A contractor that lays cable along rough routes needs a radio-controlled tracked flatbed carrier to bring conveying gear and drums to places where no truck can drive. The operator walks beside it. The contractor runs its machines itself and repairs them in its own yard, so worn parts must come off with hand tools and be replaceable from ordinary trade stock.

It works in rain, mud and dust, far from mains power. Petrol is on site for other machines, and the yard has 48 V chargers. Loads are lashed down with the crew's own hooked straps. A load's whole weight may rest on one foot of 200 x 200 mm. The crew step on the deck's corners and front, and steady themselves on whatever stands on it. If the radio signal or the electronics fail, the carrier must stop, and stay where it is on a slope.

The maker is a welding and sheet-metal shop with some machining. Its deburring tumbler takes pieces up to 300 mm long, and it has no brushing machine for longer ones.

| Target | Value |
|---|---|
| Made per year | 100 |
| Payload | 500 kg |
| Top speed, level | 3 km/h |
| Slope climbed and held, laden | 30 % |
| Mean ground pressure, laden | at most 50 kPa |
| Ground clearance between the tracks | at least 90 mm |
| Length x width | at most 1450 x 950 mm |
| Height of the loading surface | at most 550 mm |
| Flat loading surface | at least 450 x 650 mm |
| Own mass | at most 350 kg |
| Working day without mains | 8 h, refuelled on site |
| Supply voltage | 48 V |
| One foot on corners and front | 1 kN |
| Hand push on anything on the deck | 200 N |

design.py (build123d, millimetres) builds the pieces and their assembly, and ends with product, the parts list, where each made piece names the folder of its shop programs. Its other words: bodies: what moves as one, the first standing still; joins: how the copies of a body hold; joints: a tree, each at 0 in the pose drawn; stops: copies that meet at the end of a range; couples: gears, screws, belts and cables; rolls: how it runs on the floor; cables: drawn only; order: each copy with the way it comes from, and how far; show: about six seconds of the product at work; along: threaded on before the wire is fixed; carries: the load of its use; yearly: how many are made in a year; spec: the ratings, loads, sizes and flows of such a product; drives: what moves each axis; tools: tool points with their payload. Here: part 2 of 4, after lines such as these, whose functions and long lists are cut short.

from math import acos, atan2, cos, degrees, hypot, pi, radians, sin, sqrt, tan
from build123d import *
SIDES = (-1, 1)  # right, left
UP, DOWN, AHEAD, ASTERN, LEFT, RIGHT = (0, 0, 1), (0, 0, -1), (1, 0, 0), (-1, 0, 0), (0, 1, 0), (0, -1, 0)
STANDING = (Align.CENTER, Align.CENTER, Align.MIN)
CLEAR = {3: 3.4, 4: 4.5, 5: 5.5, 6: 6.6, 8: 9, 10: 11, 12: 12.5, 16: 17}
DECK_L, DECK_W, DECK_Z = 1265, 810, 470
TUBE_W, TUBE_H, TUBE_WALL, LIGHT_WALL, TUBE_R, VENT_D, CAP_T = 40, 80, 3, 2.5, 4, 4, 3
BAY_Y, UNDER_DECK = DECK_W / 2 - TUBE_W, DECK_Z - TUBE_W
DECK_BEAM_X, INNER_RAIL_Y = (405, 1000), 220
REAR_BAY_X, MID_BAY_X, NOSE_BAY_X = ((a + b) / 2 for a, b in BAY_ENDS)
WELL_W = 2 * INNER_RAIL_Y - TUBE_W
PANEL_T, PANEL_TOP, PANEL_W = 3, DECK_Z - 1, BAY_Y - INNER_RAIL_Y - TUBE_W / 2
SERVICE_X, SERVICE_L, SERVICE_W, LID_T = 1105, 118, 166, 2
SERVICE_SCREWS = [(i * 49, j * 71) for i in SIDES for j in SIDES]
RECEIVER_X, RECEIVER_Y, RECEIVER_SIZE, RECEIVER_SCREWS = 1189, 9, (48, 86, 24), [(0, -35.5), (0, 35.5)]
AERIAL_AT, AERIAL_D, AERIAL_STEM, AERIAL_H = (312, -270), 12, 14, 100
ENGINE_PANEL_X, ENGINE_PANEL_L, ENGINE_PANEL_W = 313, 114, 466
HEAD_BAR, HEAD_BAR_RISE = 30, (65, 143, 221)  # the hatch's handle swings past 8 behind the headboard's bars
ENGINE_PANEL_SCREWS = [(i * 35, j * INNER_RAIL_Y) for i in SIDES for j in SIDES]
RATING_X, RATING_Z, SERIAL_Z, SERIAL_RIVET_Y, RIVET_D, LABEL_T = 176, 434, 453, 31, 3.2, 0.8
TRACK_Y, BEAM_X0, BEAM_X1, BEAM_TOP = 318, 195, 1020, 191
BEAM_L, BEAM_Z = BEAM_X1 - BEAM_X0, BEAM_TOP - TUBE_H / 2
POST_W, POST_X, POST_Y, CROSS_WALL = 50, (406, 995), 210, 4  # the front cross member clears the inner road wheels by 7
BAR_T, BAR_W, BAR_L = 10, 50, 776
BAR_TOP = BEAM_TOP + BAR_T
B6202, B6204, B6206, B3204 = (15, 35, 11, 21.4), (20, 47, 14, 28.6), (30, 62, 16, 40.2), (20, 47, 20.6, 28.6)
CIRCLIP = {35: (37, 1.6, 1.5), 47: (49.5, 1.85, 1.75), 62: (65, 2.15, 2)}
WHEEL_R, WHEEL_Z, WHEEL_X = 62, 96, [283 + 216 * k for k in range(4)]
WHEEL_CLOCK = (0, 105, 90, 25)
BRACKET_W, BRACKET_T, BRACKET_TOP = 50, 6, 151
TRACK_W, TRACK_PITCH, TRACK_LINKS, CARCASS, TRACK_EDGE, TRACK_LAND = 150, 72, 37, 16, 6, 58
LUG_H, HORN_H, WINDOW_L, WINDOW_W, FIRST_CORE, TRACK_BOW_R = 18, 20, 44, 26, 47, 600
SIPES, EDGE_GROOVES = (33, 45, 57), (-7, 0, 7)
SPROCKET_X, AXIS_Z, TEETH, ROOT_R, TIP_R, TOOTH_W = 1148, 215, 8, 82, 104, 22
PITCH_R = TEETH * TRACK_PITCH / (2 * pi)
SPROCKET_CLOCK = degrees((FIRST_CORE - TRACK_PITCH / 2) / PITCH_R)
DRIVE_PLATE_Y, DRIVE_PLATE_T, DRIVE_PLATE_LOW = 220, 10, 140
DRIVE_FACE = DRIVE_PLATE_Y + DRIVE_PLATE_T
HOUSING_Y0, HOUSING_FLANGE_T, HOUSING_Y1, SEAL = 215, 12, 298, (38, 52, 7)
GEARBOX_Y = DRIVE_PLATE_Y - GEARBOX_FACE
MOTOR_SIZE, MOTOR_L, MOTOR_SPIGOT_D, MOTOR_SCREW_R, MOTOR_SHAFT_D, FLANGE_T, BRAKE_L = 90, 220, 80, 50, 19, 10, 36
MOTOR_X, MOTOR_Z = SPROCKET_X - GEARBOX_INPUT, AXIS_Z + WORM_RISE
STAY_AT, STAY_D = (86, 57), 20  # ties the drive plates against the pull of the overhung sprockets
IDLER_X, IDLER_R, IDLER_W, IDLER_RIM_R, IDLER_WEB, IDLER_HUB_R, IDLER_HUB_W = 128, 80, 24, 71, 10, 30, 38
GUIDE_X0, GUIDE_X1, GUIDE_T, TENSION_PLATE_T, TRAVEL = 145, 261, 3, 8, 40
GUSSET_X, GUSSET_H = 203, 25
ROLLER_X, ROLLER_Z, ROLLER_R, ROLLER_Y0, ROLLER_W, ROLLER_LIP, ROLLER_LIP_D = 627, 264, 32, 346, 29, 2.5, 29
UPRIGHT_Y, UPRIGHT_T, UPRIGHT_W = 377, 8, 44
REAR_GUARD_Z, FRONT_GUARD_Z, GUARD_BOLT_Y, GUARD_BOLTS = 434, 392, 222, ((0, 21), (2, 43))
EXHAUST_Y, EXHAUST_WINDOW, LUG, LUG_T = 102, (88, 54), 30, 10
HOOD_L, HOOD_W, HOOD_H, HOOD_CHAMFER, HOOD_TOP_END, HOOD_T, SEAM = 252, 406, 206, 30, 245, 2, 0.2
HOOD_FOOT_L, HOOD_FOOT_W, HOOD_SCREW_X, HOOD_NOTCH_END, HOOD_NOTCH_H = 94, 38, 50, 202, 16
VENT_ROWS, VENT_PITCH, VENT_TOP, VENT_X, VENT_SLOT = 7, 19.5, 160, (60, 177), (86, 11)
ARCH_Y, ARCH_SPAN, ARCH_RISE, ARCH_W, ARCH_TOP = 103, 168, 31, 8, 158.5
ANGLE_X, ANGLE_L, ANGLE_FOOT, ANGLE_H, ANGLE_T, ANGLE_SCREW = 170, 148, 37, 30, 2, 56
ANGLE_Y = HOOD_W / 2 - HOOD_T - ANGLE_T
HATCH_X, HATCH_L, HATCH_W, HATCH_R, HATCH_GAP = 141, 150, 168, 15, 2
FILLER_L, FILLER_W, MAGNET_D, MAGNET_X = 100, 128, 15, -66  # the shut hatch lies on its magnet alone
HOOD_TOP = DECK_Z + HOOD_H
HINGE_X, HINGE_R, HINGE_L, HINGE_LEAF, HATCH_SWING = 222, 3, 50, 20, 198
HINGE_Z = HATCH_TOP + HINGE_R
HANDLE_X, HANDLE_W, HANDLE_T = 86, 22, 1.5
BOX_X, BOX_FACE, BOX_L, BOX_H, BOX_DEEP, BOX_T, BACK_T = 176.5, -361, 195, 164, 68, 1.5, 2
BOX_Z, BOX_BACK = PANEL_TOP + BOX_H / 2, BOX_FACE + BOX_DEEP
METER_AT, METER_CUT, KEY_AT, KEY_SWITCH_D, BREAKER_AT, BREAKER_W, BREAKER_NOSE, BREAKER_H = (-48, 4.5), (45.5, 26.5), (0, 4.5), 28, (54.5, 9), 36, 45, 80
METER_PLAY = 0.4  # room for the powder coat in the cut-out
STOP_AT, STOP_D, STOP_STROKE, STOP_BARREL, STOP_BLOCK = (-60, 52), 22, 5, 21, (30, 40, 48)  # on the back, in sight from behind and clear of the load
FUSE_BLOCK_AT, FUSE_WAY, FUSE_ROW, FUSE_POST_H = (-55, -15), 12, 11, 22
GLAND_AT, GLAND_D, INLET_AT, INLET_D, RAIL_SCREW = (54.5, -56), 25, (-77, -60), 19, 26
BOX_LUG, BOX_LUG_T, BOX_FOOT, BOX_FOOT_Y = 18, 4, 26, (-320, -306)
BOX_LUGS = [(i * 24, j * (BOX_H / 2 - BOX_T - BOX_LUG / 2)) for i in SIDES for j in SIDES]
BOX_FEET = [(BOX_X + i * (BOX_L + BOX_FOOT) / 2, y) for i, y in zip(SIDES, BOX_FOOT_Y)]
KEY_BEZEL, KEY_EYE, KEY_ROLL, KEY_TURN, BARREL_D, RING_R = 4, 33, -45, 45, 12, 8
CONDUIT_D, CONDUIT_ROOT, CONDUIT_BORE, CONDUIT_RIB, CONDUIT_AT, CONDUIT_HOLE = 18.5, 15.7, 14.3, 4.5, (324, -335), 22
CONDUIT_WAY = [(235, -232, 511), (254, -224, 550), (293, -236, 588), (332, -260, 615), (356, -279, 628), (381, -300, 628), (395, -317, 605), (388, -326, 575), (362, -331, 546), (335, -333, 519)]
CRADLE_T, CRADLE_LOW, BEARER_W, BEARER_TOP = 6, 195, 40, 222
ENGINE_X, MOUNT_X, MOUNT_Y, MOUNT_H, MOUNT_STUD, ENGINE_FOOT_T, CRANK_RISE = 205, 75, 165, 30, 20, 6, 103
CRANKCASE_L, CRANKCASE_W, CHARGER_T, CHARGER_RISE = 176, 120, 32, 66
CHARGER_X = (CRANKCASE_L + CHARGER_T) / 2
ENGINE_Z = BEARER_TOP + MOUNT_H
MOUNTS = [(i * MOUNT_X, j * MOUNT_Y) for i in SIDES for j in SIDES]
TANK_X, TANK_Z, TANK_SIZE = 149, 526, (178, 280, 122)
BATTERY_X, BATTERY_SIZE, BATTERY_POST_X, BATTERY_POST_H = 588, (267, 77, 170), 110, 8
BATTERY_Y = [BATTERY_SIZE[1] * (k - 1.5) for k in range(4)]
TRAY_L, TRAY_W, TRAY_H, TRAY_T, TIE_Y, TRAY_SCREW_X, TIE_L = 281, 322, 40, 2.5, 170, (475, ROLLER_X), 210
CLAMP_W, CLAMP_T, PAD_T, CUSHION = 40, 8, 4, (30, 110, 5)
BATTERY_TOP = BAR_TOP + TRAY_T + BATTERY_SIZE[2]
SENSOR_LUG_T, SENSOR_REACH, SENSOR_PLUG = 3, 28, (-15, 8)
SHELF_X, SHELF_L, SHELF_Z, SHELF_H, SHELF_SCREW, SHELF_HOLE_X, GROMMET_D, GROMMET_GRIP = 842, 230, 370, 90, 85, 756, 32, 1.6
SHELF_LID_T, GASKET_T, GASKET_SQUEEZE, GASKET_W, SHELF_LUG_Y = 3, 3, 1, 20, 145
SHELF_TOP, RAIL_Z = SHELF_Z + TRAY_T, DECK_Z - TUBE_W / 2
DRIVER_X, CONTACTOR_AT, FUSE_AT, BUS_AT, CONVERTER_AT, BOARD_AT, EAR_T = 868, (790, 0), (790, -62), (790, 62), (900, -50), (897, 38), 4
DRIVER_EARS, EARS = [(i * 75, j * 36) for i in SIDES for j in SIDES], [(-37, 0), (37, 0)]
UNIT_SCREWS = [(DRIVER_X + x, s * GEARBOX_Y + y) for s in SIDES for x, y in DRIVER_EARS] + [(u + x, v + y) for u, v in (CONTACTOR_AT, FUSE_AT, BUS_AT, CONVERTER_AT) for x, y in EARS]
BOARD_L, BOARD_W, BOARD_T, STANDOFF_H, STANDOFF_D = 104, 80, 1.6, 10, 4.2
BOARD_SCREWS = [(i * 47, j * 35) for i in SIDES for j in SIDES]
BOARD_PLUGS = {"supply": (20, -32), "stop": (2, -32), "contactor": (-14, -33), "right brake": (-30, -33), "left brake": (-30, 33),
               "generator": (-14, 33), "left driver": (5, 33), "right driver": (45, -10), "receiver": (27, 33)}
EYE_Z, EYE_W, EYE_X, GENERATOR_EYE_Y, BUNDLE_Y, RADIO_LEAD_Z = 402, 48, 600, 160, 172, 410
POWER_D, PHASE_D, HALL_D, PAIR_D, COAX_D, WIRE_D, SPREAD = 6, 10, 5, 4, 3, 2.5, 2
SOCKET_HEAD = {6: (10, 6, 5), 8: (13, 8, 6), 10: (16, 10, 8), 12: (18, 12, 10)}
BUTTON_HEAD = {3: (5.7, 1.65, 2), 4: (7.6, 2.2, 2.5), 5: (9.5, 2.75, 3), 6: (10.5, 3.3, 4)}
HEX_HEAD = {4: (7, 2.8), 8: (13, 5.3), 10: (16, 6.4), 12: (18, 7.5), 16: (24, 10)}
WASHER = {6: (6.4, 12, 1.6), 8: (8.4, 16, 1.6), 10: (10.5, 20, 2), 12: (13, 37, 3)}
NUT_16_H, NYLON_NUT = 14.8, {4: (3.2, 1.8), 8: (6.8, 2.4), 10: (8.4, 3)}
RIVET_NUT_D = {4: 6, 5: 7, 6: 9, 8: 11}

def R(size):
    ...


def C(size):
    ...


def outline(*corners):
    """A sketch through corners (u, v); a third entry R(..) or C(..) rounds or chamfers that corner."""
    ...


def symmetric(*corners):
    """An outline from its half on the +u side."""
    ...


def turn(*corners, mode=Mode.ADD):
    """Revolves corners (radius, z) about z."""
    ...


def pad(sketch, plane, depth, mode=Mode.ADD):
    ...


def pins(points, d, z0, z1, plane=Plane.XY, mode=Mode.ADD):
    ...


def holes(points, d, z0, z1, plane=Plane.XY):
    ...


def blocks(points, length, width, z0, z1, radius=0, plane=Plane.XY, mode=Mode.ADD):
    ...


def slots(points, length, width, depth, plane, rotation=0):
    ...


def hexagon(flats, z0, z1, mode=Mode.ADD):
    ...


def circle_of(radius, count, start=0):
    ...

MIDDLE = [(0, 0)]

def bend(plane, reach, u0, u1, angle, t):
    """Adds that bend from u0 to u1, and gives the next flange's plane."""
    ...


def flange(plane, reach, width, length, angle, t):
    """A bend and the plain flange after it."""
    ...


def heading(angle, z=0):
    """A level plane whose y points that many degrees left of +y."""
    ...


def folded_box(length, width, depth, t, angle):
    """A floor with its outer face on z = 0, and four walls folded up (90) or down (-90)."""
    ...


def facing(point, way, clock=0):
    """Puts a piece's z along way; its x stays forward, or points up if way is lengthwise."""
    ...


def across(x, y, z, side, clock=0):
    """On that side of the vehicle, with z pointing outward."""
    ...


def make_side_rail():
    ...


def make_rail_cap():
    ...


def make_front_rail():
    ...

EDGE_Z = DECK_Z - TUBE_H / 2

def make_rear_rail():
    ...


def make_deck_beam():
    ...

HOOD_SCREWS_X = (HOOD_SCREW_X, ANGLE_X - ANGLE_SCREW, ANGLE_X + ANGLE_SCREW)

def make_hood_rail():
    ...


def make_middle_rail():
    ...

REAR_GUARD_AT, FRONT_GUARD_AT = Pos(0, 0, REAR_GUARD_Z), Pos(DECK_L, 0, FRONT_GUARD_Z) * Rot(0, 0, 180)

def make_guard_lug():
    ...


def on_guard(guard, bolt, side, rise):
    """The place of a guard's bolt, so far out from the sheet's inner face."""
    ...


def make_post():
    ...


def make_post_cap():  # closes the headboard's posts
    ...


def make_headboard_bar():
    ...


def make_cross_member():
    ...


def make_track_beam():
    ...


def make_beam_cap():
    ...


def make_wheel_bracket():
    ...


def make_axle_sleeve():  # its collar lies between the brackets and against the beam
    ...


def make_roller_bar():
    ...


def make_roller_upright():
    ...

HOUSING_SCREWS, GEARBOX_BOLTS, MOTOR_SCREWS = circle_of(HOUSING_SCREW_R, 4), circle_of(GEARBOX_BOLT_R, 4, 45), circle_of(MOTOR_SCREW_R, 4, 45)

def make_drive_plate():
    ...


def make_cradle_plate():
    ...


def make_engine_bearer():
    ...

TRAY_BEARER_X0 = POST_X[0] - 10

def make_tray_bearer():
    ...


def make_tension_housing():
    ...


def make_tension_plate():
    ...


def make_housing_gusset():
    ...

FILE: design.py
def make_motor_stator():
    with BuildPart() as motor:
        blocks(MIDDLE, MOTOR_SIZE, MOTOR_SIZE, -MOTOR_L, 0, 8)
        blocks([(i * MOTOR_SIZE / 2, j * MOTOR_SIZE / 2) for i in SIDES for j in SIDES], 35, 35, -MOTOR_L, -FLANGE_T, 8, mode=Mode.SUBTRACT)  # flutes for a long hexagon driver
        pins(MIDDLE, MOTOR_SPIGOT_D - 0.03, 0, 3)
        blocks([(MOTOR_SIZE / 2 + 9, 0)], 18, 44, 8 - MOTOR_L, 40 - MOTOR_L, 3)  # phase and Hall sockets
        holes(MOTOR_SCREWS, CLEAR[6], -FLANGE_T, 0)
        holes(MIDDLE, 51, 20 - MOTOR_L, -20)
        holes(MIDDLE, 20.05, -MOTOR_L, 3)
    return motor.part


def make_motor_rotor():
    with BuildPart() as rotor:
        turn((0, -MOTOR_L), (10, -MOTOR_L), (10, 20.05 - MOTOR_L), (14, 20.05 - MOTOR_L), (14, 30 - MOTOR_L), (25, 30 - MOTOR_L), (25, -30), (14, -30), (14, -20.05),
             (10, -20.05), (10, 4), (MOTOR_SHAFT_D / 2 - 0.01, 4), (MOTOR_SHAFT_D / 2 - 0.01, 40, C(1)), (0, 40))
        hexagon(14, -MOTOR_L - 14, -MOTOR_L)  # carries the brake disc
        slots([(0, 23)], 28, 6, 5, Plane.YZ.offset(MOTOR_SHAFT_D / 2 - 3.5), 90)
    return rotor.part


def make_brake_magnet():
    with BuildPart() as brake:
        turn((0, -BRAKE_L), (41, -BRAKE_L, C(2)), (41, 0), (34, 0), (34, -10.2), (12, -10.2), (12, -18), (0, -18))
        blocks([(24, 0)], 10, 14, -BRAKE_L - 6, -BRAKE_L)  # coil socket
    return brake.part


def make_brake_disc():
    with BuildPart() as disc:
        pins(MIDDLE, 64, -10, -0.2)
        hexagon(14, -10, 0, Mode.SUBTRACT)
    return disc.part


def track_line(offset):
    """The runs and arcs that lie so far outside the wheels, from the sprocket's top rearward."""
    sprocket, idler, rear, front = (SPROCKET_X, AXIS_Z, ROOT_R), (IDLER_X, AXIS_Z, IDLER_R), (WHEEL_X[0], WHEEL_Z, WHEEL_R), (WHEEL_X[-1], WHEEL_Z, WHEEL_R)

    def toward(a, b):
        return atan2(b[1] - a[1], b[0] - a[0])

    def rim(wheel, angle):
        return wheel[0] + (wheel[2] + offset) * cos(angle), wheel[1] + (wheel[2] + offset) * sin(angle)

    def wrap(wheel, on, off):
        return Edge.make_three_point_arc(rim(wheel, on), rim(wheel, on + (off - on) % (2 * pi) / 2), rim(wheel, off))

    def ramp(a, b, on, off):
        """Round one wheel, along the bow that the stiff belt takes, and round the next."""
        to_a, to_b, span = TRACK_BOW_R - a[2], TRACK_BOW_R - b[2], hypot(b[0] - a[0], b[1] - a[1])
        way = toward(a, b) + acos((to_a ** 2 + span ** 2 - to_b ** 2) / (2 * to_a * span))
        bow = (a[0] + to_a * cos(way), a[1] + to_a * sin(way), TRACK_BOW_R)
        return [wrap(a, on, toward(bow, a)), wrap(bow, toward(bow, a), toward(bow, b)), wrap(b, toward(bow, b), off)]

    top, ground = pi - acos((ROOT_R - IDLER_R) / (SPROCKET_X - IDLER_X)), -pi / 2
    return [Edge.make_line(rim(sprocket, top), rim(idler, top)), *ramp(idler, rear, top, ground),
            Edge.make_line(rim(rear, ground), rim(front, ground)), *ramp(front, sprocket, ground, top)]


def track_places(first):
    """One place a link, on the track's inner face: x along the track, z outward."""
    cord = PITCH_R - ROOT_R
    edges = track_line(cord)
    length, places = sum(e.length for e in edges), []
    for k in range(TRACK_LINKS):
        run = (first + k * length / TRACK_LINKS) % length
        for edge in edges:
            if 0 <= run < edge.length:
                along = edge % (run / edge.length)
                out = along.cross(Vector(UP))
                places.append(Plane(edge @ (run / edge.length) - out * cord, x_dir=along, z_dir=out).location)
            run -= edge.length
    return places


def stud(foot, head):
    """A tapered block between two rectangles (height, length, from, to across the track)."""
    (z0, length0, near0, far0), (z1, length1, near1, far1) = foot, head
    with BuildPart() as block:
        pad(symmetric((length0 / 2, z0), (length1 / 2, z1)), Plane.XZ.offset(-TRACK_W), 2 * TRACK_W)
        pad(outline((near0, z0), (far0, z0), (far1, z1), (near1, z1)), Plane.YZ.offset(-TRACK_PITCH / 2), TRACK_PITCH, Mode.INTERSECT)
    return block.part


def notches(places, z, depth):
    """V-grooves at places along u, from the level z to that depth (negative: upward)."""
    return Sketch() + [outline((u - depth, z + depth / 2), (u, z - depth), (u + depth, z + depth / 2)) for u in places]


def tread_lug():
    half, top = TRACK_W / 2, CARCASS + LUG_H
    block = stud((CARCASS - 2, 32, 15, half - 0.5), (top, 15, 21, half - 7))
    hollow = stud((CARCASS + 1, 12, half - 4, half), (top - 2, 4, half - 8, half))
    with BuildPart() as lug:
        add(block)
        add(hollow, mode=Mode.SUBTRACT)
        pad(notches(SIPES, top, 2), Plane.YZ.offset(-TRACK_PITCH / 2), TRACK_PITCH, Mode.SUBTRACT)
    return lug.part


def make_track():
    half, thinned = TRACK_W / 2, CARCASS - TRACK_EDGE
    cores, windows = track_places(FIRST_CORE), track_places(FIRST_CORE - TRACK_PITCH / 2)
    lug, horn = tread_lug(), stud((1, 30, 14, 27), (-HORN_H, 14, 17, 24))
    with BuildPart() as grooves:
        pad(notches(EDGE_GROOVES, 0, 1.5), Plane((0, TRACK_LAND, 0), x_dir=AHEAD, z_dir=(0, half - TRACK_LAND, thinned)).offset(2), 16)
    with BuildPart() as track:
        pad(Face(Wire(track_line(CARCASS))), Plane.XY.offset(-half), TRACK_W)
        loft([Pos(0, 0, z) * Face(Wire(track_line(o))) for z, o in ((-half, thinned), (-TRACK_LAND, 0), (TRACK_LAND, 0), (half, thinned))], ruled=True, mode=Mode.SUBTRACT)
        with Locations(*[place * Rot(0, 0, a) for place in cores for a in (0, 180)]):
            add(horn)
            add(grooves.part, mode=Mode.SUBTRACT)
        with Locations(*windows):
            Box(WINDOW_L, WINDOW_W, 2 * CARCASS + 2, mode=Mode.SUBTRACT)
        with Locations(*cores, *[place * Rot(0, 0, 180) for place in windows]):  # the two rows of lugs are staggered
            add(lug)
    return track.part


# ---------------------------------------------------------------- hood

def make_hood():  # its corner seams are welded shut and dressed
    t, half = HOOD_T, HOOD_W / 2
    setback = 2 * t * tan(radians(22.5))
    edge, slant = HOOD_CHAMFER + setback, HOOD_CHAMFER * sqrt(2) - 2 * setback
    wall = HOOD_H - edge  # a wall's flat starts this far above the deck
    mitre_top = edge - t * sin(radians(45)) + SEAM
    mitre_low = mitre_top - slant * sin(radians(45))
    rows = [k * VENT_PITCH for k in range(VENT_ROWS)]
    with BuildSketch() as arch:
        with BuildLine():
            curve = ThreePointArc((-ARCH_SPAN / 2, ARCH_RISE), (0, 0), (ARCH_SPAN / 2, ARCH_RISE))
        SlotArc(curve, ARCH_W)
    with BuildPart() as hood:
        blocks([((edge + HOOD_TOP_END) / 2, 0)], HOOD_TOP_END - edge, HOOD_W - 2 * edge, HOOD_H - t, HOOD_H)
        blocks([(HATCH_X, 0)], FILLER_L, FILLER_W, HOOD_H - t, HOOD_H, HATCH_R, mode=Mode.SUBTRACT)
        for s in SIDES:
            def flat(*corners):
                return outline(*[(s * c[0], *c[1:]) for c in corners])

            plane = bend(heading(90 - 90 * s, HOOD_H - t), half - edge, s * (edge + 1), s * HOOD_TOP_END, -45, t)
            pad(flat((mitre_top, 0), (HOOD_TOP_END, 0), (HOOD_L, slant), (mitre_low, slant)), plane, t)
            plane = bend(plane, slant, s * mitre_low, s * HOOD_L, -45, t)
            pad(flat((t + SEAM, 0), (HOOD_L, 0), (HOOD_L, wall - 4), (HOOD_NOTCH_END, wall - 4), (HOOD_NOTCH_END, wall - HOOD_NOTCH_H),
                     (HOOD_FOOT_L, wall - HOOD_NOTCH_H), (HOOD_FOOT_L, wall - 2 * t), (t + SEAM, wall - 2 * t)), plane, t)
            slots([(s * x, wall - VENT_TOP + row) for x in VENT_X for row in rows], *VENT_SLOT, t, plane)
            plane = bend(plane, wall - 2 * t, s * (t + SEAM), s * HOOD_FOOT_L, 90, t)
            pad(flat((t + SEAM, 0), (HOOD_FOOT_L, 0), (HOOD_FOOT_L, HOOD_FOOT_W - t, R(2)), (t + SEAM, HOOD_FOOT_W - t, R(2))), plane, t)
            slots([(s * HOOD_SCREW_X, INNER_RAIL_Y - half - t)], CLEAR[6] + 2, CLEAR[6], t, plane, 90)
        plane = bend(heading(90, HOOD_H - t), -edge, edge + 1 - half, half - edge - 1, -45, t)
        pad(symmetric((half - mitre_top, 0), (half - mitre_low, slant)), plane, t)
        plane = flange(plane, slant, HOOD_W - 2 * mitre_low, wall - 1, -45, t)
        with BuildSketch() as arches:
            with Locations(*[(s * ARCH_Y, wall - ARCH_TOP + row) for s in SIDES for row in rows]):
                add(arch.sketch)
        pad(arches.sketch, plane, t, Mode.SUBTRACT)
    return hood.part


def make_hood_angle():
    t = ANGLE_T
    with BuildPart() as angle:
        pad(symmetric((ANGLE_L / 2, 2 * t), (ANGLE_L / 2, ANGLE_FOOT, R(2))), Plane.XY, t)
        flange(heading(180), -2 * t, ANGLE_L, ANGLE_H - 2 * t, 90, t)
        slots([(s * ANGLE_SCREW, INNER_RAIL_Y - ANGLE_Y) for s in SIDES], CLEAR[6] + 2, CLEAR[6], t, Plane.XY, 90)
    return angle.part


def make_hatch():
    with BuildPart() as hatch:
        blocks(MIDDLE, HATCH_L, HATCH_W, 0, LID_T, HATCH_R)
    return hatch.part


def make_hatch_handle():
    t = HANDLE_T
    with BuildPart() as handle:
        blocks([(0, 8)], HANDLE_W, 16, 0, t, plane=heading(90))
        plane = flange(heading(90), 16, HANDLE_W, 9, 45, t)
        plane = bend(plane, 9, -HANDLE_W / 2, HANDLE_W / 2, -45, t)
        pad(symmetric((HANDLE_W / 2, 0), (HANDLE_W / 2, 9, R(2))), plane, t)
    return handle.part


def make_hinge_base():
    drop = HOOD_TOP - HINGE_Z
    with BuildPart() as leaf:
        pad(outline((0, drop), (HINGE_LEAF, drop), (HINGE_LEAF, drop + 2), (HINGE_R, drop + 2), (HINGE_R - 1, 0), (0, 0)), Plane.XZ.offset(-HINGE_L / 2), HINGE_L)
        pins(MIDDLE, 2 * HINGE_R, -HINGE_L / 2, HINGE_L / 2, Plane.XZ)
        blocks(MIDDLE, 8, 24.2, drop + 2, HINGE_R, mode=Mode.SUBTRACT)
        pins(MIDDLE, 3, -HINGE_L / 2, HINGE_L / 2, Plane.XZ)
    return leaf.part


def make_hinge_leaf():
    with BuildPart() as leaf:
        blocks([(-4 - HINGE_LEAF / 2, 0)], HINGE_LEAF, HINGE_L, -HINGE_R, 1.5 - HINGE_R)
        blocks([(-2, 0)], 4, 24, -HINGE_R, 1.5 - HINGE_R)
        pins(MIDDLE, 2 * HINGE_R, -12, 12, Plane.XZ)
        holes(MIDDLE, 3.1, -12, 12, Plane.XZ)
    return leaf.part


# ---------------------------------------------------------------- control box; z points out of its face

def make_box_shell():  # its corner seams are welded shut and dressed
    t = BOX_T
    with BuildPart() as shell:
        folded_box(BOX_L, BOX_H, BOX_DEEP, t, -90)
        blocks([METER_AT], *METER_CUT, -t, 0, mode=Mode.SUBTRACT)
        blocks([BREAKER_AT], BREAKER_W + 1.5, BREAKER_NOSE + 1.5, -t, 0, mode=Mode.SUBTRACT)  # two DIN 43880 modules
        holes([KEY_AT], KEY_SWITCH_D + 0.3, -t, 0)
    return shell.part


BACK_BOLTS = [(u + s * RAIL_SCREW, v) for u, v in (BREAKER_AT, FUSE_BLOCK_AT) for s in SIDES]


def make_box_back():
    with BuildPart() as back:
        blocks(MIDDLE, BOX_L, BOX_H - 1, 0, BACK_T, 5)
        holes(BOX_LUGS + BACK_BOLTS, CLEAR[4], 0, BACK_T)
        holes([GLAND_AT], GLAND_D + 0.3, 0, BACK_T)
        holes([INLET_AT], INLET_D + 0.3, 0, BACK_T)
        holes([STOP_AT], STOP_D + 0.3, 0, BACK_T)  # 22 mm stop button
    return back.part


def make_box_lug():
    with BuildPart() as lug:
        Box(BOX_LUG, BOX_LUG, BOX_LUG_T, align=STANDING)
        holes(MIDDLE, 4, 0, BOX_LUG_T)
    return lug.part


def make_box_foot():
    half = BOX_FOOT / 2
    with BuildPart() as foot:
        pad(symmetric((half, -half), (half, half, R(2))), Plane.XY, BOX_LUG_T)
        holes(MIDDLE, CLEAR[5] + 0.5, 0, BOX_LUG_T)
    return foot.part


def make_voltmeter():
    with BuildPart() as meter:
        blocks(MIDDLE, 48, 29, 0, 2.5, 1)
        blocks(MIDDLE, 38, 19, 2, 2.5, mode=Mode.SUBTRACT)
        blocks(MIDDLE, METER_CUT[0] - METER_PLAY, METER_CUT[1] - METER_PLAY, -20, 0)
        pad(symmetric((METER_CUT[0] / 2 + 0.6, -BOX_T), ((METER_CUT[0] - METER_PLAY) / 2, -8)), Plane.XZ.offset(-4), 8)  # catches
    return meter.part


def make_key_switch():
    with BuildPart() as switch:
        turn((0, -52), (13, -52), (13, -14), (KEY_SWITCH_D / 2, -14), (KEY_SWITCH_D / 2, 0), (19, 0), (19, KEY_BEZEL, R(2)), (0, KEY_BEZEL))
        holes(MIDDLE, BARREL_D + 0.1, -14, KEY_BEZEL)
    return switch.part


def make_key_barrel():
    with BuildPart() as barrel:
        pins(MIDDLE, BARREL_D, -13.9, KEY_BEZEL)
        blocks(MIDDLE, 7, 2, KEY_BEZEL - 14, KEY_BEZEL, mode=Mode.SUBTRACT)
    return barrel.part


def make_ignition_key():
    with BuildPart() as key:
        turn((0, 0), (16, 0), (15.5, 11, R(4)), (0, 13))  # rain cap
        pad(symmetric((13, 10), (12, 22, R(8)), (4, KEY_EYE + 4.5, R(3))), Plane.XZ.offset(-1.25), 2.5)
        holes([(0, KEY_EYE)], 5, -2, 2, Plane.XZ)
        blocks(MIDDLE, 7, 2, -12, 0)
    return key.part


def make_key_ring():
    with BuildPart() as ring:
        Torus(RING_R, 0.6)
    return ring.part


def make_panel_nut(d):
    with BuildPart() as nut:
        hexagon(d + 4, 0, 4)
        holes(MIDDLE, d, 0, 4)
    return nut.part


TOGGLE_AT = (0, -10.5, 5)


def make_breaker():
    back = 7.5 - BOX_DEEP
    with BuildPart() as breaker:
        blocks(MIDDLE, BREAKER_W, BREAKER_H, back - 4, -8, 1)
        blocks(MIDDLE, BREAKER_W, BREAKER_NOSE, -8, 9, 1)
        pad(symmetric((18, back - 4), (17, back - 1.5), (17, back - 1.05), (17.55, back - 1.05), (17.55, back)), Plane.YZ.offset(-BREAKER_W / 2), BREAKER_W, Mode.SUBTRACT)  # clips on a TH35 rail
        blocks(MIDDLE, 0.6, BREAKER_NOSE, 8.4, 9, mode=Mode.SUBTRACT)  # seam between the poles
        blocks([(s * BREAKER_W / 4, TOGGLE_AT[1]) for s in SIDES], 9.2, 17, -2, 9, mode=Mode.SUBTRACT)
        pins([TOGGLE_AT[1:]], 3, -15, 15, Plane.YZ)
        blocks([(0, BREAKER_H / 2 + 2)], 28, 4, -42, -32)  # bridge that puts both poles in series
    return breaker.part


def make_breaker_toggle():
    with BuildPart() as toggle:
        for s in SIDES:
            pins(MIDDLE, 12, s * BREAKER_W / 4 - 4.5, s * BREAKER_W / 4 + 4.5, Plane.YZ)
        blocks([(s * BREAKER_W / 4, 0) for s in SIDES], 9, 4, 0, 12)
        blocks([(0, 13)], 7, 7, 1 - BREAKER_W / 2, BREAKER_W / 2 - 1, 2, Plane.YZ)
        holes(MIDDLE, 3.1, -15, 15, Plane.YZ)
    return toggle.part


def make_din_rail():  # EN 60715 TH35
    with BuildPart() as rail:
        pad(symmetric((13.5, 0), (13.5, 6.5), (17.5, 6.5), (17.5, 7.5), (12.5, 7.5), (12.5, 1)), Plane.YZ.offset(-RAIL_SCREW - 6), 2 * RAIL_SCREW + 12)
        holes([(s * RAIL_SCREW, 0) for s in SIDES], CLEAR[4], 0, 1)
    return rail.part


STOP_NECK = [(0, -STOP_BARREL), (10, -STOP_BARREL), (10, -17), (9.5, -17), (10, -14), (10, -9)]  # the contact block snaps into its groove


def make_stop_switch():
    with BuildPart() as switch:
        turn(*STOP_NECK, (STOP_D / 2, -9), (STOP_D / 2, 0), (14, 0), (14, 5, C(1)), (8.05, 5), (8.05, -STOP_STROKE), (0, -STOP_STROKE))
    return switch.part


def make_stop_contact():
    width, height, depth = STOP_BLOCK
    with BuildPart() as contact:
        blocks(MIDDLE, width, height, -depth, -12, 2)
        turn(*STOP_NECK, (0, -9), mode=Mode.SUBTRACT)
    return contact.part


def make_stop_button():
    with BuildPart() as button:
        turn((0, 0), (8, 0), (8, 10), (14.5, 10), (14.5, 18, R(4)), (0, 20))
    return button.part


def make_fuse_block():
    with BuildPart() as block:
        ears(2 * RAIL_SCREW + 12, 32, [(s * RAIL_SCREW, 0) for s in SIDES])
        blocks(MIDDLE, 38, 32, EAR_T, 18, 2)
        blocks([(-FUSE_WAY, 0), (0, 0)], 4, 11, 18, 27)  # blade fuses
        blocks([(FUSE_WAY, 0)], 6, 2 * FUSE_ROW, 18, FUSE_POST_H)  # minus bar
        pins([(way * FUSE_WAY, s * FUSE_ROW) for way in (-1, 0, 1) for s in SIDES], 7, 18, FUSE_POST_H)
    return block.part


def make_charge_socket():
    with BuildPart() as socket:
        turn((0, -14), (INLET_D / 2, -14), (INLET_D / 2, 0), (13, 0), (13, 24, R(3)), (0, 24))
    return socket.part


GLAND_L = 18


def make_conduit_gland():
    with BuildPart() as gland:
        hexagon(29, 0, 5)
        pins(MIDDLE, GLAND_D, -8, GLAND_L)
        holes(MIDDLE, CONDUIT_D, -8, GLAND_L)
        turn((CONDUIT_D / 2, 0.3), (CONDUIT_D / 2, CONDUIT_RIB - 0.3), (CONDUIT_D / 2 - 0.6, CONDUIT_RIB - 1.2), (CONDUIT_D / 2 - 0.6, 1.2))  # catches the first rib
    return gland.part


def make_grommet(hole, bore, sheet, rise=2):
    with BuildPart() as grommet:
        turn((bore / 2, -2), (hole / 2 + 2, -2), (hole / 2 + 2, 0), (hole / 2, 0), (hole / 2, sheet), (hole / 2 + 2.5, sheet), (hole / 2 + 2.5, sheet + rise, R(1.5)), (bore / 2, sheet + rise))
    return grommet.part


def conduit_path():
    """From the gland in the box's back, in an arch ahead of the box and down through the deck."""
    x, z = BOX_X + GLAND_AT[0], BOX_Z + GLAND_AT[1]
    start, out = (x, BOX_BACK + BACK_T, z), (x, BOX_BACK + BACK_T + GLAND_L + 6, z)
    over, end = (*CONDUIT_AT, DECK_Z + 10), (*CONDUIT_AT, DECK_Z - 12)
    return Wire([Edge.make_line(start, out), Edge.make_spline([Vector(p) for p in (out, *CONDUIT_WAY, over)], [Vector(LEFT), Vector(DOWN)], scale=False), Edge.make_line(over, end)])


def frames(stations):
    """Planes across a run of (point, direction) that follow it without twisting."""
    side, last, planes = Vector(AHEAD), stations[0][1], []
    for point, way in stations:
        side, last = side - (last + way) * (side.dot(way) / (1 + last.dot(way))), way
        planes.append(Plane(point, x_dir=side, z_dir=way))
    return planes


def conduit_stations(step):
    path = conduit_path()
    count = round(path.length / step)
    return [(path @ (k / count), path % (k / count)) for k in range(count + 1)]


def make_conduit():
    planes = frames(conduit_stations(CONDUIT_RIB / 2))
    ribs = [Wire.make_circle((CONDUIT_ROOT if k % 2 else CONDUIT_D) / 2, plane) for k, plane in enumerate(planes)]
    bore = [Wire.make_circle(CONDUIT_BORE / 2, plane) for plane in planes[:-2:2] + planes[-1:]]
    walls = [face for rings in (ribs, bore) for face in Shell.make_loft(rings, ruled=True).faces()]
    with BuildPart() as conduit:
        add(Solid(Shell([*walls, Face(ribs[0], [bore[0]]), Face(ribs[-1], [bore[-1]])])))
    return conduit.part


# ---------------------------------------------------------------- generator, about the middle of its feet

CRANK, TANK_AT, TANK_RISE = [(0, CRANK_RISE)], [(TANK_X - ENGINE_X, 0)], TANK_Z - ENGINE_Z


def make_engine():
    with BuildPart() as engine:
        blocks([(s * MOUNT_X, 0) for s in SIDES], BEARER_W, 2 * MOUNT_Y + 40, 0, ENGINE_FOOT_T, 8)
        blocks(MIDDLE, CRANKCASE_L, CRANKCASE_W, ENGINE_FOOT_T, CRANK_RISE, 12)
        pins(CRANK, 170, -60, 60, Plane.XZ)
        blocks([(-30, 0)], 70, 70, CRANK_RISE, TANK_RISE - 30, 15)
        for k in range(5):
            blocks([(-30, 0)], 104, 104, 192 + 10 * k, 195 + 10 * k, 14)  # cylinder fins
        blocks([(-30, 0)], 90, 96, TANK_RISE - 32, TANK_RISE - 10, 14)
        pins([(-50, TANK_RISE - 45)], 34, 30, 90, Plane.XZ)  # carburettor
        blocks([(-62, -118)], 130, 60, TANK_RISE - 78, TANK_RISE - 6, 18)  # air filter
        pins([(-30, -30), (-30, 30), (-62, -110)], 16, TANK_RISE - 10, TANK_RISE)
        holes(MOUNTS, CLEAR[8], 0, ENGINE_FOOT_T)
    return engine.part


def make_alternator():
    with BuildPart() as alternator:
        pins(CRANK, 164, 60, 145, Plane.XZ)
        fillet(alternator.edges().sort_by(Axis.Y)[0], 10)
        holes([(x, CRANK_RISE + z) for x, z in circle_of(52, 10)], 16, 139, 145, Plane.XZ)
    return alternator.part


def make_charge_controller():
    with BuildPart() as controller:
        blocks([(CHARGER_X, 0)], CHARGER_T, CRANKCASE_W - 12, CHARGER_RISE - 36, CHARGER_RISE + 36, 3)
        blocks([(CHARGER_X + CHARGER_T / 2, y) for y in range(-42, 43, 12)], 14, 8, CHARGER_RISE - 36, CHARGER_RISE + 36, mode=Mode.SUBTRACT)  # fins
        pins([(CHARGER_X, CHARGER_RISE)], 24, -CRANKCASE_W / 2, 6 - CRANKCASE_W / 2, Plane.XZ)  # socket
    return controller.part


def make_fan_shroud():
    with BuildPart() as shroud:
        pins(CRANK, 186, -120, -60, Plane.XZ)
        fillet(shroud.edges().sort_by(Axis.Y)[-1], 14)
        pins(CRANK, 130, -146, -120, Plane.XZ)
        holes([(x, CRANK_RISE + z) for x, z in circle_of(46, 12)], 14, -146, -140, Plane.XZ)
    return shroud.part


def make_muffler():  # it hangs below the rear rail and above the rubber mounts
    x, floor, outlet = -128, 24, -16
    with BuildPart() as muffler:
        blocks([(x, 84)], 56, 100, floor, 114, 22)
        with BuildLine(Plane.XZ.offset(-EXHAUST_Y)):  # tail pipe, out through the guard's window
            FilletPolyline((x, floor), (x, outlet), (x - 57, outlet), radius=30)
        with BuildSketch(Plane((x, EXHAUST_Y, floor))):
            Circle(11)
            Circle(9.5, mode=Mode.SUBTRACT)
        sweep()
        blocks([(x, 66)], 24, 24, 102, 226, 6)
        blocks([(x / 2 - 15, 66)], 124, 28, 200, 228, 6)  # header to the cylinder
    return muffler.part


def make_heat_shield():  # between exhaust and tank; it sheds spilt fuel beside the muffler
    z = TANK_RISE - 26
    with BuildPart() as shield:
        pad(outline((48, z + 12), (48, z), (172, z - 12), (172, z - 11), (49, z + 1), (49, z + 12)), Plane.YZ.offset(-160), 160)
        blocks([(0, MOUNT_Y + 10)], 2 * MOUNT_X + 34, 52, z - 12, z, 6, mode=Mode.SUBTRACT)  # way for a socket to the engine's foot
    return shield.part


def make_fuel_tank():
    length, width, height = TANK_SIZE
    with BuildPart() as tank:
        blocks(TANK_AT, length, width, TANK_RISE, TANK_RISE + height, 36)
        fillet(tank.edges().group_by(Axis.Z)[-1], 30)
        fillet(tank.edges().group_by(Axis.Z)[0], 10)
        blocks(TANK_AT, length + 8, width + 8, TANK_RISE + 60, TANK_RISE + 62, 40)  # seam
        pins([(HATCH_X - ENGINE_X, 0)], 44, TANK_RISE + height, TANK_RISE + height + 6)
    return tank.part


def make_fuel_cap():
    with BuildPart() as cap:
        turn((0, 0), (31, 0), (31, 16, R(4)), (0, 16))
        holes(circle_of(34, 8), 12, 0, 16)
    return cap.part


def make_rubber_mount():
    with BuildPart() as mount:
        pins(MIDDLE, 40, 0, MOUNT_H)
        pins(MIDDLE, 8, -MOUNT_STUD, MOUNT_H + MOUNT_STUD)
    return mount.part


# ---------------------------------------------------------------- batteries and electrics

def make_battery_tray():
    t, ear = TRAY_T, 28
    long, wide = TRAY_L / 2 - 2 * t, TRAY_W / 2 - 2 * t
    rear, front = (x - BATTERY_X for x in TRAY_SCREW_X)
    with BuildPart() as tray:
        blocks(MIDDLE, 2 * long, 2 * wide, 0, t)
        blocks([(rear, 0), (front, 0)], ear, 2 * TIE_Y + ear, 0, t, 4)
        for angle in (90, 270):
            flange(heading(angle), long, 2 * wide, TRAY_H - 2 * t, 90, t)
        for angle in (0, 180):
            flange(heading(angle).shift_origin(((rear + front) / 2, 0, 0)), wide, front - rear - ear - 4 * t, TRAY_H - 2 * t, 90, t)
        holes([(x, s * TIE_Y) for x in (rear, front) for s in SIDES], CLEAR[8], 0, t)
        slots([(-50, y) for y in BATTERY_Y], 110, 36, t, Plane.XY)  # drains
    return tray.part


BATTERY_POSTS, POST_TOP, POST_TAP = [(s * BATTERY_POST_X, 0) for s in SIDES], BATTERY_SIZE[2] + BATTERY_POST_H, 10


def make_battery():
    length, width, height = BATTERY_SIZE
    with BuildPart() as battery:
        blocks(MIDDLE, length, width, 0, height, 5)
        fillet(battery.edges().group_by(Axis.Z)[0], 3)
        pins(BATTERY_POSTS, 14, height, POST_TOP)
        holes(BATTERY_POSTS, 5, POST_TOP - POST_TAP, POST_TOP)
        for x in (-68, 52):  # lifting loops
            pad(symmetric((34, height), (30, height + 24, R(10))), Plane.YZ.offset(x), 16)
            pad(symmetric((32, height), (28, height + 22, R(8))), Plane.YZ.offset(x), 16, Mode.SUBTRACT)
    return battery.part


def make_battery_sensor():  # about the minus post
    with BuildPart() as sensor:
        blocks([(0, -SENSOR_REACH / 2)], 14, SENSOR_REACH + 14, 0, SENSOR_LUG_T, 3)
        blocks([(0, -SENSOR_REACH)], 22, 34, 0, 15, 3)
        pins([(0, -SENSOR_REACH)], 12, 15, 25)
        blocks([(-SENSOR_REACH, SENSOR_PLUG[1])], 12, 8, SENSOR_PLUG[0], 0, plane=Plane.YZ)
        holes(MIDDLE, CLEAR[5], 0, SENSOR_LUG_T)
    return sensor.part


def make_battery_clamp():
    with BuildPart() as clamp:
        blocks(MIDDLE, CLAMP_W, 2 * TIE_Y + 28, 0, CLAMP_T, 4)
        holes([(0, s * TIE_Y) for s in SIDES], CLEAR[8], 0, CLAMP_T)
    return clamp.part


def make_battery_pad():  # evens out the batteries' heights
    with BuildPart() as strip:
        Box(CLAMP_W, len(BATTERY_Y) * BATTERY_SIZE[1], PAD_T, align=STANDING)
    return strip.part


def make_tray_cushion():  # soft EPDM sponge, squeezed by 0.5
    with BuildPart() as cushion:
        Box(*CUSHION, align=STANDING)
    return cushion.part


SHELF_W = WELL_W - 2 * WASHER[6][2]  # packing washers take up what the welded rails stray
SHELF_NUTS = [(x - SHELF_X, y) for x, y in UNIT_SCREWS]
STANDOFFS = [(BOARD_AT[0] + x - SHELF_X, BOARD_AT[1] + y) for x, y in BOARD_SCREWS]
SHELF_LUGS = [(i * (SHELF_L / 2 - TRAY_T - BOX_LUG / 2), j * SHELF_LUG_Y) for i in SIDES for j in SIDES]
RADIO_LEAD_Y, MINUS_LEAD_Y = BOARD_AT[1] + BOARD_PLUGS["receiver"][1], BATTERY_Y[-1] - SENSOR_REACH

def make_electrics_shelf():  # a closed pan; its corner seams are welded shut and dressed
    with BuildPart() as shelf:
        folded_box(SHELF_L, SHELF_W, SHELF_H, TRAY_T, 90)
        holes([(s * SHELF_SCREW, RAIL_Z - SHELF_Z) for s in SIDES], CLEAR[6] + 0.4, -WELL_W / 2, WELL_W / 2, Plane.XZ)
        holes([(SHELF_HOLE_X - SHELF_X, s * GEARBOX_Y) for s in SIDES], GROMMET_D, 0, TRAY_T)
        holes([(y, EYE_Z - SHELF_Z) for y in (-BUNDLE_Y, BATTERY_Y[0], MINUS_LEAD_Y, BUNDLE_Y)], GROMMET_D, -SHELF_L / 2, 0, Plane.YZ)
        holes([(RADIO_LEAD_Y, RADIO_LEAD_Z - SHELF_Z)], GROMMET_D, 0, SHELF_L / 2, Plane.YZ)
        holes(SHELF_NUTS, RIVET_NUT_D[4], 0, TRAY_T)
        holes(STANDOFFS, STANDOFF_D, 0, TRAY_T)
    return shelf.part


def make_shelf_lid():  # stiff enough to squeeze the gasket between its screws
    with BuildPart() as lid:
        blocks(MIDDLE, SHELF_L, SHELF_W, 0, SHELF_LID_T, 3)
        holes(SHELF_LUGS, CLEAR[4], 0, SHELF_LID_T)
    return lid.part


def make_shelf_gasket():  # closed-cell EPDM sponge
    with BuildPart() as gasket:
        blocks(MIDDLE, SHELF_L, SHELF_W, 0, GASKET_T, 3)
        blocks(MIDDLE, SHELF_L - 2 * GASKET_W, SHELF_W - 2 * GASKET_W, 0, GASKET_T, 3, mode=Mode.SUBTRACT)
        holes(SHELF_LUGS, CLEAR[4], 0, GASKET_T)
    return gasket.part


def make_cable_seal(*lanes):  # a blind grommet, tight in its hole and pierced to grip each cable
    with BuildPart() as seal:
        add(make_grommet(GROMMET_D + GROMMET_GRIP, 0, TRAY_T))
        for u, v, d in lanes:
            holes([(SPREAD * u, SPREAD * v)], d, -2, TRAY_T + 2)
    return seal.part


def make_control_board():
    with BuildPart() as board:
        blocks(MIDDLE, BOARD_L, BOARD_W, 0, BOARD_T)
        holes(BOARD_SCREWS, 3.2, 0, BOARD_T)
    return board.part


# Terminals of the bought units, from the middle of each one's base
DRIVER_PLUS, DRIVER_MINUS, DRIVER_SIGNAL, DRIVER_PHASES, DRIVER_HALL = (-45, -20, 52), (-45, 20, 52), (50, 0, 50), (-78, 0, 32), (-78, 22, 32)
CONTACTOR_IN, CONTACTOR_OUT, CONTACTOR_COIL = (-13, 0, 58), (13, 0, 58), (0, -16, 54)
FUSE_IN, FUSE_OUT, FUSE_GENERATOR, BUS_STUDS = (-22, 0, 34), (22, -11, 34), (22, 11, 34), [(x, 0, 34) for x in (-24, -12, 0, 12, 24)]
CONVERTER_IN, CONVERTER_MINUS, CONVERTER_OUT = (-16, -8, 34), (-16, 8, 34), (16, 0, 34)


def ears(length, width, screws):
    blocks(MIDDLE, length, width, 0, EAR_T, 4)
    holes(screws, CLEAR[4], 0, EAR_T)


def terminals(points, d, base):
    pins([p[:2] for p in points], d, base, points[0][2])


def make_motor_driver():
    with BuildPart() as driver:
        ears(160, 90, DRIVER_EARS)
        blocks(MIDDLE, 138, 90, EAR_T, 42, 3)
        blocks([(2, y) for y in range(-36, 37, 12)], 64, 2.5, 42, 50)  # fins
        terminals([DRIVER_PLUS, DRIVER_MINUS], 12, 42)
        blocks([DRIVER_SIGNAL[:2]], 9, 16, 42, DRIVER_SIGNAL[2])
        blocks([DRIVER_PHASES[1:], DRIVER_HALL[1:]], 18, 14, DRIVER_PHASES[0], -69, 2, Plane.YZ)
    return driver.part


def make_contactor():
    with BuildPart() as contactor:
        ears(86, 30, EARS)
        pins(MIDDLE, 54, 0, 48)
        terminals([CONTACTOR_IN, CONTACTOR_OUT], 13, 48)
        blocks([CONTACTOR_COIL[:2]], 10, 7, 48, CONTACTOR_COIL[2])
    return contactor.part


def make_fuse_holder():
    with BuildPart() as holder:
        ears(86, 44, EARS)
        blocks(MIDDLE, 62, 44, EAR_T, 22, 3)
        blocks([(0, FUSE_OUT[1]), (0, FUSE_GENERATOR[1])], 24, 14, 22, 30, 2)
        terminals([FUSE_IN, FUSE_OUT, FUSE_GENERATOR], 13, 22)
    return holder.part


def make_bus_bar():
    with BuildPart() as bus:
        ears(86, 22, EARS)
        blocks(MIDDLE, 62, 22, EAR_T, 18, 3)
        terminals(BUS_STUDS, 9, 18)
    return bus.part


def make_converter():
    with BuildPart() as converter:
        ears(86, 58, EARS)
        blocks(MIDDLE, 62, 58, EAR_T, 28, 3)
        blocks([(CONVERTER_IN[0], 0), CONVERTER_OUT[:2]], 10, 26, 28, CONVERTER_OUT[2])
    return converter.part


def make_receiver():
    length, width, height = RECEIVER_SIZE
    with BuildPart() as receiver:
        blocks(MIDDLE, length, width, -height, 0, 5)
        blocks([(0, -height + 7)], 18, 9, -length / 2 - 6, 0, plane=Plane.YZ)
        pins([(0, -height / 2)], 8, 0, width / 2 + 8, Plane.XZ)  # aerial socket
        holes(RECEIVER_SCREWS, 5, -10, 0)
    return receiver.part


def make_aerial():
    with BuildPart() as aerial:
        turn((0, -AERIAL_STEM), (AERIAL_D / 2, -AERIAL_STEM), (AERIAL_D / 2, 0), (11, 0), (11, 6), (5.5, 14), (4, AERIAL_H, R(3)), (0, AERIAL_H))
    return aerial.part


# ---------------------------------------------------------------- standard parts

def shank(d, length):
    turn((0, -length), (d / 2, -length, C(min(0.6, 0.12 * d))), (d / 2, 0), (0, 0))


def chamfered_hexagon(flats, height):
    hexagon(flats, 0, height)
    corner, edge = flats * 0.58, flats * 0.06
    turn((0, 0), (flats / 2 - 0.1, 0), (corner, edge), (corner, height - edge), (flats / 2 - 0.1, height), (0, height), mode=Mode.INTERSECT)


def make_socket_screw(d, length):
    head, height, key = SOCKET_HEAD[d]
    with BuildPart() as screw:
        turn((0, 0), (head / 2, 0), (head / 2, height, C(d / 10)), (0, height))
        hexagon(key, 0.45 * height, height, Mode.SUBTRACT)
        shank(d, length)
    return screw.part


def make_button_screw(d, length):
    head, height, key = BUTTON_HEAD[d]
    with BuildPart() as screw:
        turn((0, 0), (head / 2, 0), (head / 2, 0.15 * height), (0.4 * head, 0.7 * height, R(height)), (0.65 * key, height), (0, height))
        hexagon(key, 0.3 * height, height, Mode.SUBTRACT)
        shank(d, length)
    return screw.part


def make_hex_bolt(d, length):
    with BuildPart() as bolt:
        chamfered_hexagon(*HEX_HEAD[d])
        shank(d, length)
    return bolt.part


def make_nut(d, height, collar=0):
    flats = HEX_HEAD[d][0]
    with BuildPart() as nut:
        chamfered_hexagon(flats, height)
        if collar:
            turn((0, height), (0.47 * flats, height), (0.4 * flats, height + collar), (0, height + collar))
        holes(MIDDLE, d, 0, height + collar)
    return nut.part


def make_ring(bore, outside, height):
    with BuildPart() as ring:
        Cylinder(outside / 2, height, align=STANDING)
        if bore:
            holes(MIDDLE, bore, 0, height)
    return ring.part


def make_rivet_nut(d):  # as set, from its flush head inward, without its bulge
    with BuildPart() as nut:
        turn((d / 2 + 0.1, 0), (RIVET_NUT_D[d] / 2, 0), (RIVET_NUT_D[d] / 2, 2 * d), (d / 2, 2 * d), (d / 2, d - 1), (d / 2 + 0.1, d - 1))
    return nut.part


def make_inner_ring(bearing):
    return make_ring(bearing[0], bearing[3], bearing[2])


def make_drive_inner_ring():
    with BuildPart() as ring:
        turn((B6206[0] / 2, 0, C(1)), (B6206[3] / 2, 0), (B6206[3] / 2, B6206[2]), (B6206[0] / 2, B6206[2], C(1)))
    return ring.part


def make_outer_ring(bearing):
    _, outside, width, inner = bearing
    with BuildPart() as ring:
        Cylinder(outside / 2, width, align=STANDING)
        holes(MIDDLE, inner + 0.06, 0, width)
        for z in (0, width - 0.3):
            holes(MIDDLE, outside - 7, z, z + 0.3)  # the seals lie below the faces
    return ring.part


def make_circlip(bore):
    groove_d, _, thickness = CIRCLIP[bore]
    with BuildPart() as clip:
        Cylinder(groove_d / 2, thickness, align=STANDING)
        holes(MIDDLE, bore - 5, 0, thickness)
        blocks([(bore / 2, 0)], 12, 9, 0, thickness, mode=Mode.SUBTRACT)
    return clip.part


def make_lip_seal():  # its sprung lip as it lies on the sleeve
    bore, outside, width = SEAL[0] / 2, SEAL[1] / 2, SEAL[2]
    with BuildPart() as seal:
        turn((outside, 0), (outside, width), (bore + 1, width), (bore, 2), (bore, 1), (bore + 2, 1), (bore + 2.5, width - 2), (outside - 2, width - 2), (outside - 2, 0))
    return seal.part


def make_parallel_key(width, height, length):
    with BuildPart() as key:
        with BuildSketch(Plane.YZ):
            SlotOverall(length, width, rotation=90)
        extrude(amount=height)
    return key.part


def make_tie_rod():
    with BuildPart() as rod:
        shank(8, TIE_L)
    return rod.part


def make_blind_rivet():  # without its bulge
    with BuildPart() as rivet:
        turn((0.8, -7), (RIVET_D / 2, -7), (RIVET_D / 2, 0), (3.2, 0), (3.2, 0.4), (0.8, 1.2))
    return rivet.part


# ---------------------------------------------------------------- places

STATIONS = [(x, s * TRACK_Y, WHEEL_Z) for s in SIDES for x in WHEEL_X]
WHEELS = [facing(at, (0, o, 0), clock) for at, clock in zip(STATIONS, 2 * WHEEL_CLOCK) for o in SIDES]
AXLES = [across(x, TRACK_Y, WHEEL_Z, s) for s in SIDES for x in WHEEL_X]
IDLERS = [across(IDLER_X, TRACK_Y, AXIS_Z, s) for s in SIDES]
ROLLERS = [across(ROLLER_X, 0, ROLLER_Z, s) for s in SIDES]
DRIVES = [across(SPROCKET_X, 0, AXIS_Z, s) for s in SIDES]
SHAFTS = [across(SPROCKET_X, 0, AXIS_Z, s, SPROCKET_CLOCK) for s in SIDES]
MOTORS = [facing((MOTOR_X, s * GEARBOX_Y, MOTOR_Z), AHEAD) for s in SIDES]
TENSIONERS = [facing((0, s * TRACK_Y, AXIS_Z), AHEAD) for s in SIDES]
GUARD_FIXINGS = [on_guard(guard, bolt, s, 0) for guard in (REAR_GUARD_AT, FRONT_GUARD_AT) for bolt in (0, 1) for s in SIDES]
ENGINE, HINGE, BOX = Pos(ENGINE_X, 0, ENGINE_Z), Pos(HINGE_X, 0, HINGE_Z), facing((BOX_X, BOX_FACE, BOX_Z), RIGHT)
KEY_RING, TOGGLE = BOX * Pos(KEY_AT[0], KEY_AT[1] - RING_R - 0.05, KEY_BEZEL + KEY_EYE), BOX * Pos(*BREAKER_AT) * Pos(*TOGGLE_AT)
STUD_SEATS = [*(ENGINE * Pos(x, y, ENGINE_FOOT_T) for x, y in MOUNTS), *(Pos(BATTERY_X, s * TIE_Y, BATTERY_TOP + PAD_T + CLAMP_T) for s in SIDES)]
SIDEWAYS, ENDWAYS, CROSSWISE, FLIP = Plane.XZ.location, Plane.YZ.location, Rot(0, 0, -90), Rot(180, 0, 0)
BEAM_EYES = ((0, CONDUIT_AT[1]), (0, GENERATOR_EYE_Y), (0, AERIAL_AT[1]), (1, AERIAL_AT[1]), (1, RADIO_LEAD_Y))
EYES = [*(Pos(DECK_BEAM_X[beam], y, EYE_Z) * ENDWAYS for beam, y in BEAM_EYES), Pos(EYE_X, -INNER_RAIL_Y, EYE_Z) * SIDEWAYS]
SHELF_REAR = SHELF_X - SHELF_L / 2
BOX_SEAL, GENERATOR_SEAL = (facing((SHELF_REAR, s * BUNDLE_Y, EYE_Z), AHEAD, clock) for s, clock in zip(SIDES, (-90, 180)))
LEAD_SEALS = [*(facing((SHELF_REAR, y, EYE_Z), AHEAD) for y in (BATTERY_Y[0], MINUS_LEAD_Y)), facing((SHELF_REAR + SHELF_L, RADIO_LEAD_Y, RADIO_LEAD_Z), ASTERN)]
SENSOR = Pos(BATTERY_X + BATTERY_POST_X, BATTERY_Y[-1], BATTERY_TOP + BATTERY_POST_H)
CUSHION_Z = BAR_TOP + TRAY_H - CUSHION[0] / 2
CUSHIONS = [*(facing((BATTERY_X + e * (TRAY_L / 2 - TRAY_T), s * BATTERY_SIZE[1], CUSHION_Z), (-e, 0, 0)) for e in SIDES for s in SIDES),
            *(facing((sum(TRAY_SCREW_X) / 2, s * (TRAY_W / 2 - TRAY_T), CUSHION_Z), (0, -s, 0), 90) for s in SIDES)]
STAY_X, STAY_Z = SPROCKET_X + STAY_AT[0], AXIS_Z + STAY_AT[1]
END_BOLTS = [*(r * Pos(0, 0, UPRIGHT_Y + UPRIGHT_T) for r in ROLLERS), *(across(STAY_X, DRIVE_FACE, STAY_Z, s) for s in SIDES)]
SHELF_FIXINGS = [facing((SHELF_X + e * SHELF_SCREW, s * WELL_W / 2, RAIL_Z), (0, -s, 0)) for s in SIDES for e in SIDES]
RAIL_FIXINGS = [*((f, WASHER[6][2] + TRAY_T) for f in SHELF_FIXINGS), *((Pos(ENGINE_PANEL_X + x, y, DECK_Z), PANEL_T) for x, y in ENGINE_PANEL_SCREWS),
                *((Pos(x, s * INNER_RAIL_Y, DECK_Z), t) for s in SIDES for x, t in zip(HOOD_SCREWS_X, (HOOD_T, ANGLE_T, ANGLE_T)))]
FOOT_FIXINGS, SERVICE_FIXINGS = [Pos(x, y, PANEL_TOP) for x, y in BOX_FEET], [Pos(SERVICE_X + x, y, PANEL_TOP) for x, y in SERVICE_SCREWS]
TENSION_NUT_X, BOARD_Z, BOX_OUTSIDE = GUIDE_X1 + TENSION_PLATE_T, SHELF_Z + STANDOFF_H, -BOX_DEEP - BACK_T
STOP = BOX * Pos(*STOP_AT, BOX_OUTSIDE) * FLIP

if __name__ == "__main__":
    def each(piece, places):
        return [place * piece for place in places]

    small_screw = make_button_screw(5, 12)
    unit_screw, frame_screw, washer_8, washer_10, ignition_key = make_button_screw(4, 12), make_socket_screw(8, 16), make_ring(*WASHER[8]), make_ring(*WASHER[10]), make_ignition_key()
    assembly = Compound(children=[
        *each(make_track_beam(), [Pos(BEAM_X0 + BEAM_L / 2, s * TRACK_Y, BEAM_Z) for s in SIDES]),  # Track beam
        *each(make_beam_cap(), [Pos(BEAM_X1, s * TRACK_Y, BEAM_TOP) for s in SIDES]),  # Beam cap
        *each(make_wheel_bracket(), [Pos(x, y + o * (TUBE_W + BRACKET_T) / 2 + BRACKET_T / 2, z) * SIDEWAYS for x, y, z in STATIONS for o in SIDES]),  # Wheel bracket
        *each(make_axle_sleeve(), [facing(at, LEFT) for at in STATIONS]),  # Axle sleeve
        *each(make_tension_housing(), [facing(((GUIDE_X0 + GUIDE_X1) / 2, s * TRACK_Y + o * 1.5 * TUBE_W, AXIS_Z), (0, -o, 0)) for s in SIDES for o in SIDES]),  # Tension housing
        *each(make_housing_gusset(), [Pos(GUSSET_X - o * TENSION_PLATE_T / 2, s * TRACK_Y + o * TUBE_W / 2, AXIS_Z - TUBE_H / 2) * Rot(0, 0, 90 - 90 * o) * ENDWAYS for s in SIDES for o in SIDES]),  # Housing gusset
        *each(make_tension_plate(), [Pos(GUIDE_X1, s * TRACK_Y, AXIS_Z) * ENDWAYS for s in SIDES]),  # Tension plate
        *each(make_nut(16, NUT_16_H), [t * Pos(0, 0, TENSION_NUT_X) for t in TENSIONERS]),  # Weld nut
        *each(make_cross_member(), [Pos(x, 0, BEAM_TOP - TUBE_W / 2) * CROSSWISE for x in POST_X]),  # Cross member
        Pos(ROLLER_X, 0, BEAM_TOP) * make_roller_bar(),  # Roller bar-1
        *each(make_roller_upright(), [Pos(ROLLER_X, s * (UPRIGHT_Y + UPRIGHT_T / 2) + UPRIGHT_T / 2, ROLLER_Z) * SIDEWAYS for s in SIDES]),  # Roller upright
        *each(make_tray_bearer(), [Pos(TRAY_BEARER_X0, s * TIE_Y, BEAM_TOP) for s in SIDES]),  # Tray bearer
        *each(make_post(), [Plane((x, s * POST_Y, foot + (UNDER_DECK - BEAM_TOP) / 2), x_dir=UP, z_dir=(0, s, 0)).location
                            for foot, row in ((BEAM_TOP, POST_X), (DECK_Z, POST_X[:1])) for s in SIDES for x in row]),  # Post
        *each(make_post_cap(), [Pos(POST_X[0], s * POST_Y, DECK_Z + UNDER_DECK - BEAM_TOP) for s in SIDES]),  # Post cap
        *each(make_headboard_bar(), [Pos(POST_X[0] + (POST_W - HEAD_BAR) / 2, 0, DECK_Z + rise) * CROSSWISE for rise in HEAD_BAR_RISE]),  # Headboard bar
        *each(make_drive_plate(), [Pos(SPROCKET_X, s * (DRIVE_PLATE_Y + DRIVE_PLATE_T / 2) + DRIVE_PLATE_T / 2, AXIS_Z) * SIDEWAYS for s in SIDES]),  # Drive plate
        *each(make_cradle_plate(), [Pos(ENGINE_X, s * GUARD_BOLT_Y + CRADLE_T / 2, CRADLE_LOW) * SIDEWAYS for s in SIDES]),  # Cradle plate
        *each(make_engine_bearer(), [Pos(ENGINE_X + s * MOUNT_X, 0, BEARER_TOP - BAR_T) for s in SIDES]),  # Engine bearer
        *each(make_guard_lug(), [f * Pos(0, 0, -LUG_T) for f in GUARD_FIXINGS[2:]]),  # Guard lug
        *each(make_side_rail(), [Pos(DECK_L / 2, s * (BAY_Y + TUBE_W / 2), EDGE_Z) for s in SIDES]),  # Side rail
        *each(make_rail_cap(), [facing((x, s * (BAY_Y + TUBE_W / 2), EDGE_Z), AHEAD) for s in SIDES for x in (0, DECK_L - CAP_T)]),  # Rail cap
        Pos(TUBE_W / 2, 0, EDGE_Z) * CROSSWISE * make_rear_rail(),  # Rear rail-1
        Pos(DECK_L - TUBE_W / 2, 0, EDGE_Z) * CROSSWISE * make_front_rail(),  # Front rail-1
        *each(make_deck_beam(), [Pos(x, 0, RAIL_Z) * CROSSWISE for x in DECK_BEAM_X]),  # Deck beam
        *each(make_hood_rail(), [Pos(REAR_BAY_X, s * INNER_RAIL_Y, RAIL_Z) for s in SIDES]),  # Hood rail
        *each(make_middle_rail(), [facing((MID_BAY_X, s * INNER_RAIL_Y, RAIL_Z), (0, -s, 0)) for s in SIDES]),  # Middle rail
